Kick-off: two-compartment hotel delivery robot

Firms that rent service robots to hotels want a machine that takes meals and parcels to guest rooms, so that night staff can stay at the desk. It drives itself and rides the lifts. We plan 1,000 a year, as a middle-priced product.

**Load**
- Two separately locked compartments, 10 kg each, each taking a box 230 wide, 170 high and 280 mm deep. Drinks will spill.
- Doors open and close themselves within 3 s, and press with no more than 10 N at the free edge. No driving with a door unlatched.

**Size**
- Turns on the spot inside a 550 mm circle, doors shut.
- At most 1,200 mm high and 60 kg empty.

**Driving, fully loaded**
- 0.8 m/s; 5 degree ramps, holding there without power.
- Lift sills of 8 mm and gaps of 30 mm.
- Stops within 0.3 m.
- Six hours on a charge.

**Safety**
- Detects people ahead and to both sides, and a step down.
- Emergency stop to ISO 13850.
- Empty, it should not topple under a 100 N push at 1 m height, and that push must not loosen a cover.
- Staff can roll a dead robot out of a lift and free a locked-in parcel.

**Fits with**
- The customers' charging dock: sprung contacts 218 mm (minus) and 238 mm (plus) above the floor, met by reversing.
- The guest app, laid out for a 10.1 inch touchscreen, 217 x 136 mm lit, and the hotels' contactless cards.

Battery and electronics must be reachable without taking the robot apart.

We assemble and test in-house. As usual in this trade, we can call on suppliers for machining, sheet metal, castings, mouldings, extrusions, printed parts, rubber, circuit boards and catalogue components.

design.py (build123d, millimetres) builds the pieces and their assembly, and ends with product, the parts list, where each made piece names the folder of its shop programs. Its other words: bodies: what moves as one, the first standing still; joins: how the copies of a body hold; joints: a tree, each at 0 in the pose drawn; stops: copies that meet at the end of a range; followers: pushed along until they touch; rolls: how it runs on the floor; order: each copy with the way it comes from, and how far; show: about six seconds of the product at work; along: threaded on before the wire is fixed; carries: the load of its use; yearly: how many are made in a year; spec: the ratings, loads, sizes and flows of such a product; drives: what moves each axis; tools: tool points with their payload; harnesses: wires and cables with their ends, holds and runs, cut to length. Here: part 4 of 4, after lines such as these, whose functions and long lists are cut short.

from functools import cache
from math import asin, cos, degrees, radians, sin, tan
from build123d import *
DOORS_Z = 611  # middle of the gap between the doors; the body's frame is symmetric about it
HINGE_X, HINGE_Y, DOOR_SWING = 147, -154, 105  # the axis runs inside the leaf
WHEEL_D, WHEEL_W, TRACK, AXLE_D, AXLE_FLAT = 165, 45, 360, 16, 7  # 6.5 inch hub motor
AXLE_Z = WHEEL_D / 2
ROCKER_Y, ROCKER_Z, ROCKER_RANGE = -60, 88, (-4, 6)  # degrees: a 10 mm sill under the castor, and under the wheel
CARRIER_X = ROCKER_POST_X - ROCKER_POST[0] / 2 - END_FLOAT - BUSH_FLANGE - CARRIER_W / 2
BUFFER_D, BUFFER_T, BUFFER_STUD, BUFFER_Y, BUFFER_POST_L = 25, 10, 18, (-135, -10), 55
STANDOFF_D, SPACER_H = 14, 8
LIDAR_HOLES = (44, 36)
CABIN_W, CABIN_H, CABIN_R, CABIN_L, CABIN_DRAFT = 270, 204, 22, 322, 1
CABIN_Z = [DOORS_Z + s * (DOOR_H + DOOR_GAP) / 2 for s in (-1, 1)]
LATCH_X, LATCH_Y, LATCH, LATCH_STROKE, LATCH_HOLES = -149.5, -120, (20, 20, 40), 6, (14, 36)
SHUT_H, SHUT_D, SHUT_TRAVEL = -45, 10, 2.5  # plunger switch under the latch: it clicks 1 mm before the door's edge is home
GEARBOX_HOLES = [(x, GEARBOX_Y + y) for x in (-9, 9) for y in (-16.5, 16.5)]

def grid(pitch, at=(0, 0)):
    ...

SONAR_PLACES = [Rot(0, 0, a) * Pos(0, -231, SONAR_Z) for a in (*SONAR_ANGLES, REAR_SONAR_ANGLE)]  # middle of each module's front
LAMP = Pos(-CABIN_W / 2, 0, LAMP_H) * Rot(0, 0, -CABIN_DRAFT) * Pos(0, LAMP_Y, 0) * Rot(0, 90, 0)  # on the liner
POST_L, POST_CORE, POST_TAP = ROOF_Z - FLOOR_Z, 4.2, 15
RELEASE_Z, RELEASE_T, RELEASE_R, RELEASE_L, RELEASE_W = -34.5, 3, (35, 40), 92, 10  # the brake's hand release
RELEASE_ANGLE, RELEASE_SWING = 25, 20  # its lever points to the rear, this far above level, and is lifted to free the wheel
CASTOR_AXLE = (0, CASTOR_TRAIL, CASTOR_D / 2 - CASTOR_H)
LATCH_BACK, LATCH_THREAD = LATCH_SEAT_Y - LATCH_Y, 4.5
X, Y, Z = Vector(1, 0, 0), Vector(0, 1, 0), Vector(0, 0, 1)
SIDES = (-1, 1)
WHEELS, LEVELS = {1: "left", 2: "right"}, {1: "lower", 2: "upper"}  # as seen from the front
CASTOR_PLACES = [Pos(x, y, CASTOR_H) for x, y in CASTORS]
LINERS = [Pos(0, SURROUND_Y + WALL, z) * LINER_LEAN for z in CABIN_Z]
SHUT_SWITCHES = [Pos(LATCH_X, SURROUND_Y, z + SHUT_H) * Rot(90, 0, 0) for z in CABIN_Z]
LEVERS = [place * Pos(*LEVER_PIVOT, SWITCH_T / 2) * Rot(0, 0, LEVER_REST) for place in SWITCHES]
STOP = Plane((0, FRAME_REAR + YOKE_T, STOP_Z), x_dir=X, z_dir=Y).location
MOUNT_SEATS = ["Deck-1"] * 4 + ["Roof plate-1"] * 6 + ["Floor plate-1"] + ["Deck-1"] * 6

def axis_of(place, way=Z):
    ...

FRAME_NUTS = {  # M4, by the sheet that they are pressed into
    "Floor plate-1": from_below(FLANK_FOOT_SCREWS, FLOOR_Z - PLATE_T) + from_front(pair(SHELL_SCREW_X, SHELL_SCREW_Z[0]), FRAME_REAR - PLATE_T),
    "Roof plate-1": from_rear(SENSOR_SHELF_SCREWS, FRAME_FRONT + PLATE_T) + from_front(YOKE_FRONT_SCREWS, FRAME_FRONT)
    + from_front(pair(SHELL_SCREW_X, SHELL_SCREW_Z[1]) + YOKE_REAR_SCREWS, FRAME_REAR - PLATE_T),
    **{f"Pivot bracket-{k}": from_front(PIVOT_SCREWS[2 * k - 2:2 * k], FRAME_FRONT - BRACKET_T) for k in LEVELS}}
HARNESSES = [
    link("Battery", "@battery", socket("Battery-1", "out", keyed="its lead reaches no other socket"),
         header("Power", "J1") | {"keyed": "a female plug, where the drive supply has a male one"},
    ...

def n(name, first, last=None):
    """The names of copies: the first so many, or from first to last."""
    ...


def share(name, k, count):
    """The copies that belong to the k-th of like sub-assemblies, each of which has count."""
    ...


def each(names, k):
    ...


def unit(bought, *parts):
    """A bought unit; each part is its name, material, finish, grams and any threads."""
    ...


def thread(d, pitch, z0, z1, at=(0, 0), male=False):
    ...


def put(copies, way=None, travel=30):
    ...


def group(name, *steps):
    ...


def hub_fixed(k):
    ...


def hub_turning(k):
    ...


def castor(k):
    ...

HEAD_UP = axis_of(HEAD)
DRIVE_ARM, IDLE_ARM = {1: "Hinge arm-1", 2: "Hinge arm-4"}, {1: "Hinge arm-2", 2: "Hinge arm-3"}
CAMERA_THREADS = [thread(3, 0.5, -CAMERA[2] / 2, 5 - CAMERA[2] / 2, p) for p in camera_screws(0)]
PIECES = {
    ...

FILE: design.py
    **unit("slotted spring pin 3 x 18 to ISO 8752", ("Rest pin", "spring steel", "blackened steel", 0.6)),
    **unit("T-slot nut for 20 x 20 profile, M5, with sprung ball", ("Slot nut", "steel", "zinc steel", 3.3, thread(5, 0.8, 1.3, -3))),
    **unit("brass board pillar with M3 stud, 8 high",
           ("Board spacer", "brass", "brass", 1.8, thread(3, 0.5, SPACER_H, 2), thread(3, 0.5, 0, -6, male=True))),
    **unit("brass pillar with a short M3 stud, 8 high",
           ("Strip terminal", "brass", "brass", 1.7, thread(3, 0.5, SPACER_H, 2), thread(3, 0.5, 0, -4, male=True))),
    **unit("rubber foot with stud 25 x 10, M6 x 18", ("Buffer", "rubber", "black rubber", 15, thread(6, 1, 0, -BUFFER_STUD, male=True))),
    **unit("flanged composite bush 14 x 16 x 12, flange 22", ("Rocker bush", "mild steel strip with sintered bronze and PTFE lining", "tin-plated steel", 5.6)),
    **unit("flanged plain bush 8 x 10 x 5.5, flange 15, plastic", ("Shaft bush", "PA6", "dark grey plastic", 0.4)),
    **unit("flanged plain bush 6 x 8 x 10, flange 12, plastic", ("Pin bush", "PA6", "dark grey plastic", 0.4)),
    **unit("rubber grommet for a 25 mm hole, 25 x 19, 4 mm panel", ("Deck grommet", "rubber", "black rubber", 2.8)),
    **unit("rubber grommet for a 25 mm hole, 25 x 19, 3 mm panel", ("Frame grommet", "rubber", "black rubber", 2.6)),
    **unit("self-adhesive cable tie mount 19 x 19", ("Tie mount", "PA6", "white plastic", 0.8)),
    **unit("hub servo motor 6.5 inch, 24 V 150 W, 5 N m, with 1024-line encoder, 5 N m spring-applied brake with latching hand release, and tyre",
           ("Hub axle", "steel", "steel", 110), ("Hub stator", "steel", "dark grey paint", 880), ("Hub winding", "copper", "copper", 400),
           ("Hub encoder", "FR4", "green plastic", 12), ("Hub bearing", "steel", "steel", 39), ("Hub magnets", "steel", "nickel", 185),
           ("Hub brake", "steel", "zinc steel", 480), ("Hub brake disc", "steel", "dark grey paint", 50), ("Release lever", "steel", "zinc steel", 40),
           ("Hub rotor", "aluminium", "aluminium", 480), ("Hub cover", "aluminium", "aluminium", 170), ("Tyre", "rubber", "black rubber", 540)),
    **unit("robot castor, 3 inch wheel, 100 high, 20 trail, 50 kg",
           ("Castor plate", "zinc steel", "zinc steel", 96), ("Castor fork", "zinc steel", "zinc steel", 115), ("Castor wheel", "rubber", "grey", 70)),
    **unit("door motor with worm gearbox 24 V 3.6 W, 10 rpm, 1 N m, 6 mm D-shaft",
           ("Door gearbox", "zinc alloy", "zinc alloy", 95, *[thread(3, 0.5, 0, 5, p) for p in GEARBOX_HOLES]),
           ("Door motor", "nickel steel", "nickel", 52), ("Gearbox shaft", "steel", "steel", 22)),
    **unit("friction slip coupling 1.5 N m, D-bores 6 and 8 mm", ("Slip clutch", "steel", "blackened steel", 22)),
    **unit("door limit switch with hinge lever, 20 mm case, 5 A",
           ("Door switch", "pbt", "black plastic", 1.6), ("Switch lever", "stainless steel 301", "stainless steel", 0.15)),
    **unit("snap-in plunger switch for a 10 mm hole, 0.3 N, 0.1 A", ("Shut switch", "pbt", "black plastic", 2), ("Shut plunger", "pbt", "black plastic", 0.2)),
    **unit("solenoid bolt 24 V 12 W, 5 N at its stroke of 6, spring return, with bolt contact and release knob",
           ("Latch body", "zinc steel", "zinc steel", 85, *[{"male": False, "d": 3, "pitch": 0.5, "from": [0, LATCH_BACK, z], "to": [0, LATCH_BACK + LATCH_THREAD, z]}
                                                           for z in LATCH_HOLES]), ("Latch bolt", "steel", "steel", 14)),
    **unit("LiFePO4 battery pack 25.6 V 18 Ah with protection board, thermistor and RS485 charge gauge", ("Battery", "PVC", "blue plastic", 4400)),
    **unit("two-channel hub servo driver 24 V, 2 x 20 A peak, RS485, with run input, monitored brake outputs and braking resistor", ("Wheel driver", "aluminium", "dark grey paint", 430)),
    **unit("fanless navigation computer 12 V 20 W with inertial unit", ("Navigation computer", "aluminium", "aluminium", 950)),
    **unit("Android display computer 24 V 12 W with Wi-Fi, 4G and amplifier", ("Display computer", "aluminium", "dark grey paint", 240)),
    **unit("2D lidar 5 V 2.5 W, 76 mm, with USB lead", ("Lidar", "PC", "#101218 plastic", 190, *[thread(3, 0.5, 0, 6, p) for p in grid(LIDAR_HOLES)])),
    **unit("depth camera 5 V 2 W, USB-C, long lens barrels",
           ("Lower camera", "aluminium", "black paint", 75, *CAMERA_THREADS), ("Lens ring", "aluminium", "aluminium", 2.5)),
    **unit("depth camera 5 V 2 W, USB-C", ("Upper camera", "aluminium", "black paint", 72, *CAMERA_THREADS)),
    **unit("two-probe ultrasonic sensor 5 V, RS485", ("Sonar", "ABS", "black plastic", 12), ("Sonar can", "aluminium", "aluminium", 1.4)),
    **unit("infrared cliff sensor 5 V, with lead", ("Cliff sensor", "ABS", "black plastic", 5)),
    **unit("rubber safety edge 20 x 14, self-adhesive, with 8k2 end resistor and lead", ("Bump strip", "rubber", "black rubber", 110)),
    **unit("NFC card reader module 5 V 0.5 W, serial, self-adhesive, with lead", ("Card reader", "ABS", "black plastic", 12)),
    **unit("10.1 inch touchscreen 5 V 5 W, USB-C", ("Touchscreen", "glass", "#1747ff plastic", 340)),
    **unit("4G and Wi-Fi puck aerial, M10 stud, with coax lead", ("Aerial", "ABS", "black plastic", 18, thread(10, 1, 0, -11, male=True))),
    **unit("boxed speaker 8 ohm 3 W", ("Speaker", "ABS", "black plastic", 20)),
    **unit("exhaust fan 24 V 1.2 W, 40 mm", ("Fan", "PBT", "black plastic", 14)),
    **unit("latching mushroom stop button for a 22 mm hole, 2 NC contacts",
           ("Stop button body", "pa6", "black plastic", 14, thread(22, 1.5, -13, -0.5, male=True)), ("Stop button head", "pa6", "red plastic", 14),
           ("Stop button nut", "pa6", "grey plastic", 4, thread(22, 1.5, 0, 6)), ("Stop button contacts", "pa6", "grey plastic", 28)),
    **unit("round rocker main switch 10 A 250 V for a 20 mm hole", ("Main switch", "PA6", "black plastic", 5)),
    **unit("LED puck lamp 24 V 1 W, self-adhesive", ("Cabin lamp", "PC", "white plastic", 7)),
    **unit("side-lit blue LED strip 24 V 5 W, 5 mm, self-adhesive", ("Ring LED strip", "silicone", "#2cc4ff plastic", 22)),
    **unit("side-lit blue LED strip 24 V 4 W, 5 mm, self-adhesive", ("Head LED strip", "silicone", "#2cc4ff plastic", 12)),
    **unit("side-lit white LED strip 24 V 3 W, 5 mm, self-adhesive", ("Crescent LED strip", "silicone", "#e6fbff plastic", 4)),
}

FRAME_NUT_SHEETS = [sheet for sheet, places in FRAME_NUTS.items() for _ in places]
JOINS = [
    *[[f"Frame nut-{k}", sheet, "press"] for k, sheet in enumerate(FRAME_NUT_SHEETS, 1)],
    *[[nut, sheet, "press"] for name, sheet in (("Speaker nut", "Sensor shelf-1"), ("Fan nut", "Head yoke-1")) for nut in n(name, 4)],
    *[[bush, f"Wheel carrier-{k}", "press"] for k in WHEELS for bush in share("Rocker bush", k, 2)],
    *[[f"Rest pin-{k}", f"Frame post-{post}", "press"] for k, post in enumerate((2, 1, 3, 2, 4), 1)],
    ["Bump strip-1", "Skirt-1", "glue"], ["Battery pad-1", "Deck-1", "glue"], ["Screen pad-1", "Screen strap-1", "glue"],
    *[[f"Tie mount-{k}", on, "glue"] for k, on in enumerate(MOUNT_SEATS, 1)],
    *[[can, "Skirt-1", "glue"] for can in n("Sonar can", 12)],
    *[[ring, "Lower camera-1", "glue"] for ring in n("Lens ring", 2)],  # by the camera's maker
    *[[half, on, "glue"] for half in n("Light ring", 2) for on in ("Skirt-1", "Ring LED strip-1")],
    *[[insert, on, "press"] for k, on in enumerate(("Front base cover-1", "Front shell-1", "Head rim-1"), 1) for insert in share("Insert", k, 4)],
    ["Lower window-1", "Front base cover-1", "glue"], ["Upper window-1", "Front shell-1", "glue"],
    ["Stop surround-1", "Rear shell-1", "glue"],
    ["Main switch-1", "Charging panel-1", "snap"], ["Centre pin-1", "Centre hinge-1", "press"],
    *[join for k in LEVELS for join in (
        [f"Cabin liner-{k}", "Door surround-1", "glue"], [f"Door gasket-{k}", "Door surround-1", "glue"], [f"Cabin lamp-{k}", f"Cabin liner-{k}", "glue"],
        [f"Pin bush-{k}", IDLE_ARM[k], "press"], [f"Cross pin-{k}", DRIVE_ARM[k], "press"], [f"Cross pin-{k + 2}", f"Door cam-{k}", "press"],
        [f"Shaft bush-{k}", f"Pivot bracket-{k}", "press"], [f"Shut switch-{k}", "Door surround-1", "snap"])],
    ["Head LED strip-1", "Collar-1", "glue"], ["Light strip-1", "Head rim-1", "glue"], ["Crescent LED strip-1", "Head rim-1", "glue"],
    ["Reader window-1", "Head cover-1", "glue"], ["Card reader-1", "Head cover-1", "glue"], ["Touchscreen-1", "Head cover-1", "glue"],
]

BODIES = {
    "chassis": ["Bottom plate-1"],
    **{f"{side} carrier": [*each(["Wheel carrier", "Axle cap", "Castor arm", "Castor plate"], k), *share("Rocker bush", k, 2), *share("Cap screw", k, 4),
                           *share("Castor arm screw", k, 4), *share("Front castor screw", k, 4), *hub_fixed(k)] for k, side in WHEELS.items()},
    **{f"{side} wheel": hub_turning(k) for k, side in WHEELS.items()},
    **{f"{side} release": [f"Release lever-{k}"] for k, side in WHEELS.items()},
    **{f"castor fork {k}": [f"Castor fork-{k}"] for k in range(1, 5)},
    **{f"castor wheel {k}": [f"Castor wheel-{k}"] for k in range(1, 5)},
    **{f"{level} door": [*each(["Door skin", "Door panel", "Pin bush", "Door shaft", "Cross pin", "Striker", "Door cam", "Slip clutch", "Gearbox shaft"], k),
                         f"Cross pin-{k + 2}", *share("Hinge arm", k, 2), *share("Arm screw", k, 4), *share("Door screw", k, 6), *share("Striker screw", k, 2)]
       for k, level in LEVELS.items()},
    **{f"{level} bolt": [f"Latch bolt-{k}"] for k, level in LEVELS.items()},
    **{f"{level} plunger": [f"Shut plunger-{k}"] for k, level in LEVELS.items()},
    **{f"switch lever {k}": [f"Switch lever-{k}"] for k in LEVELS},
    "stop button": ["Stop button head-1"],
}


def joint(name, kind, on, moves, where, axis, **more):
    return {"name": name, "type": kind, "on": on, "moves": moves, "at": list(where), "axis": list(axis), **more}


LEVER_TRAVEL = 10.5
JOINTS = [
    *[j for (k, side), s in zip(WHEELS.items(), SIDES) for j in (
        joint(f"{side} suspension", "hinge", "chassis", f"{side} carrier", (s * CARRIER_X, ROCKER_Y, ROCKER_Z), X, range=list(ROCKER_RANGE), holds_by="load"),
        joint(f"{side} wheel", "hinge", f"{side} carrier", f"{side} wheel", (s * TRACK / 2, 0, AXLE_Z), X),
        joint(f"{side} release", "hinge", f"{side} carrier", f"{side} release", (s * (TRACK / 2 + RELEASE_Z), 0, AXLE_Z), X,
              range=[0, RELEASE_SWING], holds_by=each(["Release lever", "Hub brake"], k)))],
    *[j for k, (place, on) in enumerate(zip(CASTOR_PLACES, ("left carrier", "right carrier", "chassis", "chassis")), 1) for j in (
        joint(f"castor swivel {k}", "hinge", on, f"castor fork {k}", place.position, Z),
        joint(f"castor wheel {k}", "hinge", f"castor fork {k}", f"castor wheel {k}", place.position + CASTOR_AXLE, X))],
    *[j for level, z in zip(LEVELS.values(), CABIN_Z) for j in (
        joint(f"{level} latch", "slide", "chassis", f"{level} bolt", (LATCH_X, LATCH_Y, z), Z, range=[0, LATCH_STROKE]),
        joint(f"{level} door", "hinge", "chassis", f"{level} door", (HINGE_X, HINGE_Y, z), Z, range=[0, DOOR_SWING], after={f"{level} latch": LATCH_STROKE}))],
    *[joint(f"{level} plunger", "slide", "chassis", f"{level} plunger", place.position, -Y, range=[-1, SHUT_TRAVEL]) for level, place in zip(LEVELS.values(), SHUT_SWITCHES)],
    *[joint(f"switch lever {k}", "hinge", "chassis", f"switch lever {k}", place.position, -axis_of(place), range=[0, LEVER_TRAVEL]) for k, place in enumerate(LEVERS, 1)],
    joint("stop button", "slide", "chassis", "stop button", STOP.position, -Y, range=[0, 5]),
]


def with_nuts(sheet):
    """A sheet, and its M4 nuts pressed in."""
    return [put(sheet), *[put(f"Frame nut-{k}", axis_of(place), 5) for k, place in enumerate(FRAME_NUTS[sheet], FRAME_NUT_SHEETS.index(sheet) + 1)]]


def rocker_steps(k, out):
    """A rocker is built with its castor, slid onto the shaft and shut in by its post; its wheel, which hides the shaft's screw, comes last."""
    outer, inner = share("Rocker bush", k, 2)
    return [group(f"rocker {k}", put(f"Wheel carrier-{k}"), put(outer, out), put(inner, -out), put(f"Castor arm-{k}", Z),
                  put(share("Castor arm screw", k, 4), Z), put(castor(k), -Z), put(share("Front castor screw", k, 4), -Z, 12)),
            put(f"@rocker {k}", out, 60), put(f"Rocker post-{k}", out), put(f"Rocker washer-{k}", out), put(f"Rocker screw-{k}", out),
            put([*hub_fixed(k), *hub_turning(k), f"Release lever-{k}"], -Z), put(f"Axle cap-{k}", -Z), put(share("Cap screw", k, 4), -Z)]


def door_steps(k, out):
    """A leaf is built on its face, hung on the centre pin and swung shut, its striker lifting the bolt; its drive is added from outside."""
    return [group(f"leaf {k}", put(DRIVE_ARM[k]), put(f"Door shaft-{k}", out), put(f"Cross pin-{k}", Y), put(f"Door skin-{k}", -Y),
                  group(f"idle arm {k}", put(IDLE_ARM[k]), put(f"Pin bush-{k}", -out)), put(f"@idle arm {k}", Y),
                  put(share("Arm screw", k, 4), Y), put(f"Door panel-{k}", Y), put(share("Door screw", k, 6), Y),
                  put(f"Striker-{k}", Y), put(share("Striker screw", k, 2), Y)),
            {"put": [f"@leaf {k}"], "turn": {"at": [HINGE_X, HINGE_Y, DOORS_Z], "axis": [0, 0, 1], "angle": 60},
             "path": [list(out * 20), [0, -80, 0]]},
            group(f"pivot {k}", *with_nuts(f"Pivot bracket-{k}"), put(f"Shaft bush-{k}", -out), put(each(["Door switch", "Switch lever"], k), out),
                  put(share("Switch screw", k, 2), out), put(share("Motor post", k, 2), out), put(share("Motor post screw", k, 2), -out)),
            put(f"@pivot {k}", out, 80), put(share("Pivot screw", k, 2), Y, 12), put(f"Door cam-{k}", out, 40), put(f"Cross pin-{k + 2}", -Y), put(f"Slip clutch-{k}", out),
            group(f"gearmotor {k}", put(f"Motor bracket-{k}"), put(each(["Door gearbox", "Door motor", "Gearbox shaft"], k), out),
                  put(share("Gearbox screw", k, 4), -out)),
            put(f"@gearmotor {k}", out, 40), put(share("Motor bracket screw", k, 2), out)]


def flank_steps(k, s):
    return [group(f"flank {k}", put(f"{WHEELS[k].title()} flank panel-1"), put(f"Flank bracket-{k}", -s * X), put(share("Flank screw", k, 2), -s * X)),
            put(f"@flank {k}", s * X, 80), put(share("Flank foot screw", k, 2), Z, 12)]


# Service: the battery pulls out behind the rear base cover, the castors come out from below, a hub motor sideways once skirt and base covers are off;
# the boards, the computers, the brakes' release levers and the latches' release knobs lie behind the two rear covers
ORDER = [
    put("Bottom plate-1"), put("Skirt-1", -Z, 80), put(n("Skirt screw", 8), -Z, 12), put("Bump strip-1", -Y),
    *[put([f"Sonar-{k}", *share("Sonar can", k, 2)], axis_of(place, Y)) for k, place in enumerate(SONAR_PLACES, 1)],
    put(n("Cliff sensor", 3), Z), put(n("Cliff screw", 3), Z),
    group("castor bridge", put("Castor bridge-1"), put(n("Castor standoff", 2), Z), put(n("Standoff screw", 2), -Z),
          put(castor(3), -Z), put(castor(4), -Z), put(n("Castor screw", 8), -Z, 12)),
    put("@castor bridge", Z, 100), put(n("Bridge screw", 4), Z),
    group("rockers", put("Rocker shaft-1"), *rocker_steps(1, -X), *rocker_steps(2, X)),
    put("@rockers", Z, 120), put(n("Base standoff", 4), Z), put(n("Bottom screw", 8), -Z, 18),
    put("Light ring-1", Z), put("Light ring-2", Z), put("Ring LED strip-1", Z),
    group("deck", put("Deck-1"), put(n("Deck grommet", 4), Z), put(["Lidar-1", *n("Body standoff", 4)], Z), put(n("Lidar screw", 4) + n("Body screw", 4), -Z),
          put(["Wheel driver-1", "Battery pad-1", *n("Buffer post", 4), *n("Tie mount", 2), *n("Tie mount", 16, 17)], -Z),
          put(n("Standoff screw", 3, 6), Z), put(n("Driver screw", 4) + n("Buffer", 4), -Z),
          group("lower camera", put("Camera bracket-1"), put(["Lower camera-1", *n("Lens ring", 2)], Z), put(n("Camera screw", 2), -Z)),
          put("@lower camera", Z), put([*n("Cover bracket", 4), "Navigation computer-1"], Z), put(n("Foot screw", 14), Z),
          put([*n("Board spacer", 4), *n("Tie mount", 3, 4), *n("Tie mount", 12, 15)], Z), put("Power board-1", Z, 60), put(n("Board screw", 4), Z)),
    put("@deck", Z, 80), put(n("Deck screw", 10), Z),
    group("charging panel", put("Charging panel-1"), put([*n("Charging strip", 2), "Main switch-1"], Y), put(n("Strip screw", 4) + n("Strip terminal", 2), -Y),
          put(n("Terminal screw", 2), -Y)),
    put("@charging panel", Y, 60), put(n("Rear base screw", 2), Y, 50),
    group("front base cover", put("Front base cover-1"), put(share("Insert", 1, 4), Y), put("Lower window-1", -Y)),
    put("@front base cover", -Y, 260), put(n("Front cover screw", 4), Y, 14), put("Black band-1", Z, 100),
    group("body", *with_nuts("Floor plate-1"), put([*n("Frame grommet", 2), "Tie mount-11"], -Z), put(n("Frame post", 4), Z), put(n("Post screw", 4), -Z),
          put(n("Slot nut", 12), Z, POST_L), put("Rest pin-1", -Y), put(n("Rest pin", 2, 3), X), put(n("Rest pin", 4, 5), -X),
          put("Shelf-1", Z, 260), put(n("Slot screw", 9, 10), X, 12), put(n("Slot screw", 11, 12), -X, 12),
          put("Centre hinge-1", -Y), put(n("Slot screw", 7, 8), -Y),
          group("roof", *with_nuts("Roof plate-1")), put("@roof", Z), put(n("Post screw", 5, 8), Z), put(n("Frame grommet", 3, 5), Z),
          group("cabins", put("Door surround-1"), put(n("Cabin liner", 2), Y), put(n("Door gasket", 2), -Y), put(n("Cabin lamp", 2), axis_of(LINERS[0] * LAMP)),
                *[put(each(["Shut switch", "Shut plunger"], k), -Y) for k in LEVELS], *[put(each(["Latch body", "Latch bolt"], k), -X) for k in LEVELS],
                put(n("Latch screw", 4), -Y)),
          put("@cabins", -Y, 360), put(n("Slot screw", 6), -Y, 60), put("Centre pin-1", Z),
          *door_steps(1, -Z), *door_steps(2, Z),
          group("sensor shelf", put("Sensor shelf-1"), put(n("Speaker nut", 4), -Z), put(["Upper camera-1", *n("Speaker", 2)], Z),
                put(n("Camera screw", 3, 4), -Z), put(n("Speaker screw", 4), Z)),
          put("@sensor shelf", Z, 50), put(n("Sensor shelf screw", 2), -Y, 12),
          put([*n("Board spacer", 5, 8), "Display computer-1", *n("Tie mount", 5, 10)], Z), put("Door board-1", Z),
          put(n("Board screw", 5, 8) + n("Display computer screw", 4), Z)),
    put("@body", Z, 100), put(n("Body screw", 5, 8), Z, POST_L + 20),  # a long driver reaches them through the roof
    *flank_steps(1, -1), *flank_steps(2, 1),
    group("front shell", put("Front shell-1"), put(share("Insert", 2, 4), Y), put("Upper window-1", -Y)),
    put("@front shell", -Y, 260), put(n("Front shell screw", 4), Y, 14),
    group("head", put("Head cover-1"), put(["Reader window-1", "Aerial-1"], HEAD_UP), put(["Aerial nut-1", "Touchscreen-1", "Card reader-1"], -HEAD_UP),
          group("screen strap", put("Screen strap-1"), put("Screen pad-1", HEAD_UP)), put("@screen strap", -HEAD_UP), put(n("Screen screw", 4), -HEAD_UP),
          group("rim", put("Head rim-1"), put([*share("Insert", 3, 4), "Light strip-1", "Crescent LED strip-1"], -HEAD_UP)), put("@rim", -HEAD_UP), put(n("Head screw", 6), -HEAD_UP, 40),
          put("Collar-1", -HEAD_UP), put("Head LED strip-1", -HEAD_UP),
          group("yoke", put("Head yoke-1"), put(n("Fan nut", 4), Y), put(["Stop button body-1", "Stop button head-1"], Y), put("Stop button nut-1", -Y),
                put("Stop button contacts-1", -Y), put("Fan-1", -Y), put(n("Fan screw", 4), -Y)),
          put("@yoke", -HEAD_UP, 60), put(n("Neck screw", 4), -HEAD_UP, 16)),
    put("@head", Z, 200), put(n("Yoke screw", 4), Y, 12),
    group("rear shell", put("Rear shell-1"), put("Stop surround-1", Y)),
    put("@rear shell", Y, 260), put(n("Rear shell screw", 4), Y, 50),
    group("battery", put("Battery tray-1"), put("Battery-1", Z, 80)), put("@battery", Y, 230), put(n("Tray screw", 2), Y),
    put("Rear base cover-1", Y, 260), put(n("Rear base screw", 3, 4), Y),
]


def serve(level):
    return [({f"{level} latch": LATCH_STROKE}, 0.1), ({f"{level} door": DOOR_SWING}, 2.2), ({f"{level} door": 0}, 2.2), ({f"{level} latch": 0}, 0.1)]


DELIVERY = [({"roll": 600}, 1.2), *serve("upper"), *serve("lower"), ({"roll": 0}, 1.2)]
CABIN_LOAD_KG = 10

product = {
    "name": "Two-cabin hotel delivery robot",
    "yearly": 1000,
    "pieces": PIECES,
    "bodies": BODIES,
    "joins": JOINS,
    "joints": JOINTS,
    "stops": [*[{"joint": f"{side} suspension", "at": end, "between": [f"Castor arm-{k}", buffer]}
                for k, side in WHEELS.items() for end, buffer in zip(ROCKER_RANGE, share("Buffer", k, 2))],
              *[{"joint": f"{level} door", "at": DOOR_SWING, "between": [f"Door cam-{k}", f"Motor post-{k + 1}"]} for k, level in LEVELS.items()]],
    "followers": [follower for k, level in LEVELS.items() for follower in (
        {"joint": f"switch lever {k}", "between": [f"Switch lever-{k}", f"Door cam-{k}"], "toward": -1},
        {"joint": f"{level} plunger", "between": [f"Shut plunger-{k}", f"Door panel-{k}"], "toward": 1})],
    "rolls": {"along": [0, -1, 0], "wheels": [*[[f"{side} wheel", f"Tyre-{k}"] for k, side in WHEELS.items()],
                                              *[[f"castor wheel {k}", f"Castor wheel-{k}"] for k in range(1, 5)]]},
    "drives": [
        *[{"joint": f"{side} wheel", "by": [f"Hub stator-{k}", f"Hub magnets-{k}"], "rated": 5, "peak": 13, "speed": 695, "brake": True} for k, side in WHEELS.items()],
        *[{"joint": f"{level} door", "by": [f"Door gearbox-{k}", f"Gearbox shaft-{k}"], "rated": 1, "peak": 1.5, "speed": 48}
          for k, level in LEVELS.items()],  # the peak is the clutch's, the speed that under load
        *[{"joint": f"{level} latch", "by": [f"Latch body-{k}", f"Latch bolt-{k}"], "rated": 5, "peak": 15, "speed": 60}
          for k, level in LEVELS.items()]],  # a solenoid pulls 5 N at full stroke and 15 N when home, and its own spring shoots the bolt
    "tools": [{"on": f"Cabin liner-{k}", "at": [0, 25, z - CABIN_H / 2], "payload_kg": CABIN_LOAD_KG} for k, z in enumerate(CABIN_Z, 1)],
    "carries": [{"on": [f"Cabin liner-{k}"], "newtons": 10 * CABIN_LOAD_KG} for k in LEVELS],
    "harnesses": HARNESSES,
    "order": ORDER,
    "show": [{"light": True, "seconds": 0.3}, *[{"move": move, "seconds": seconds} for move, seconds in DELIVERY]],
    "spec": {"grams": 52000,
             "size": [485, 495, 1075], "volts": 25.6, "watts": 76, "run_hours": 6},
}
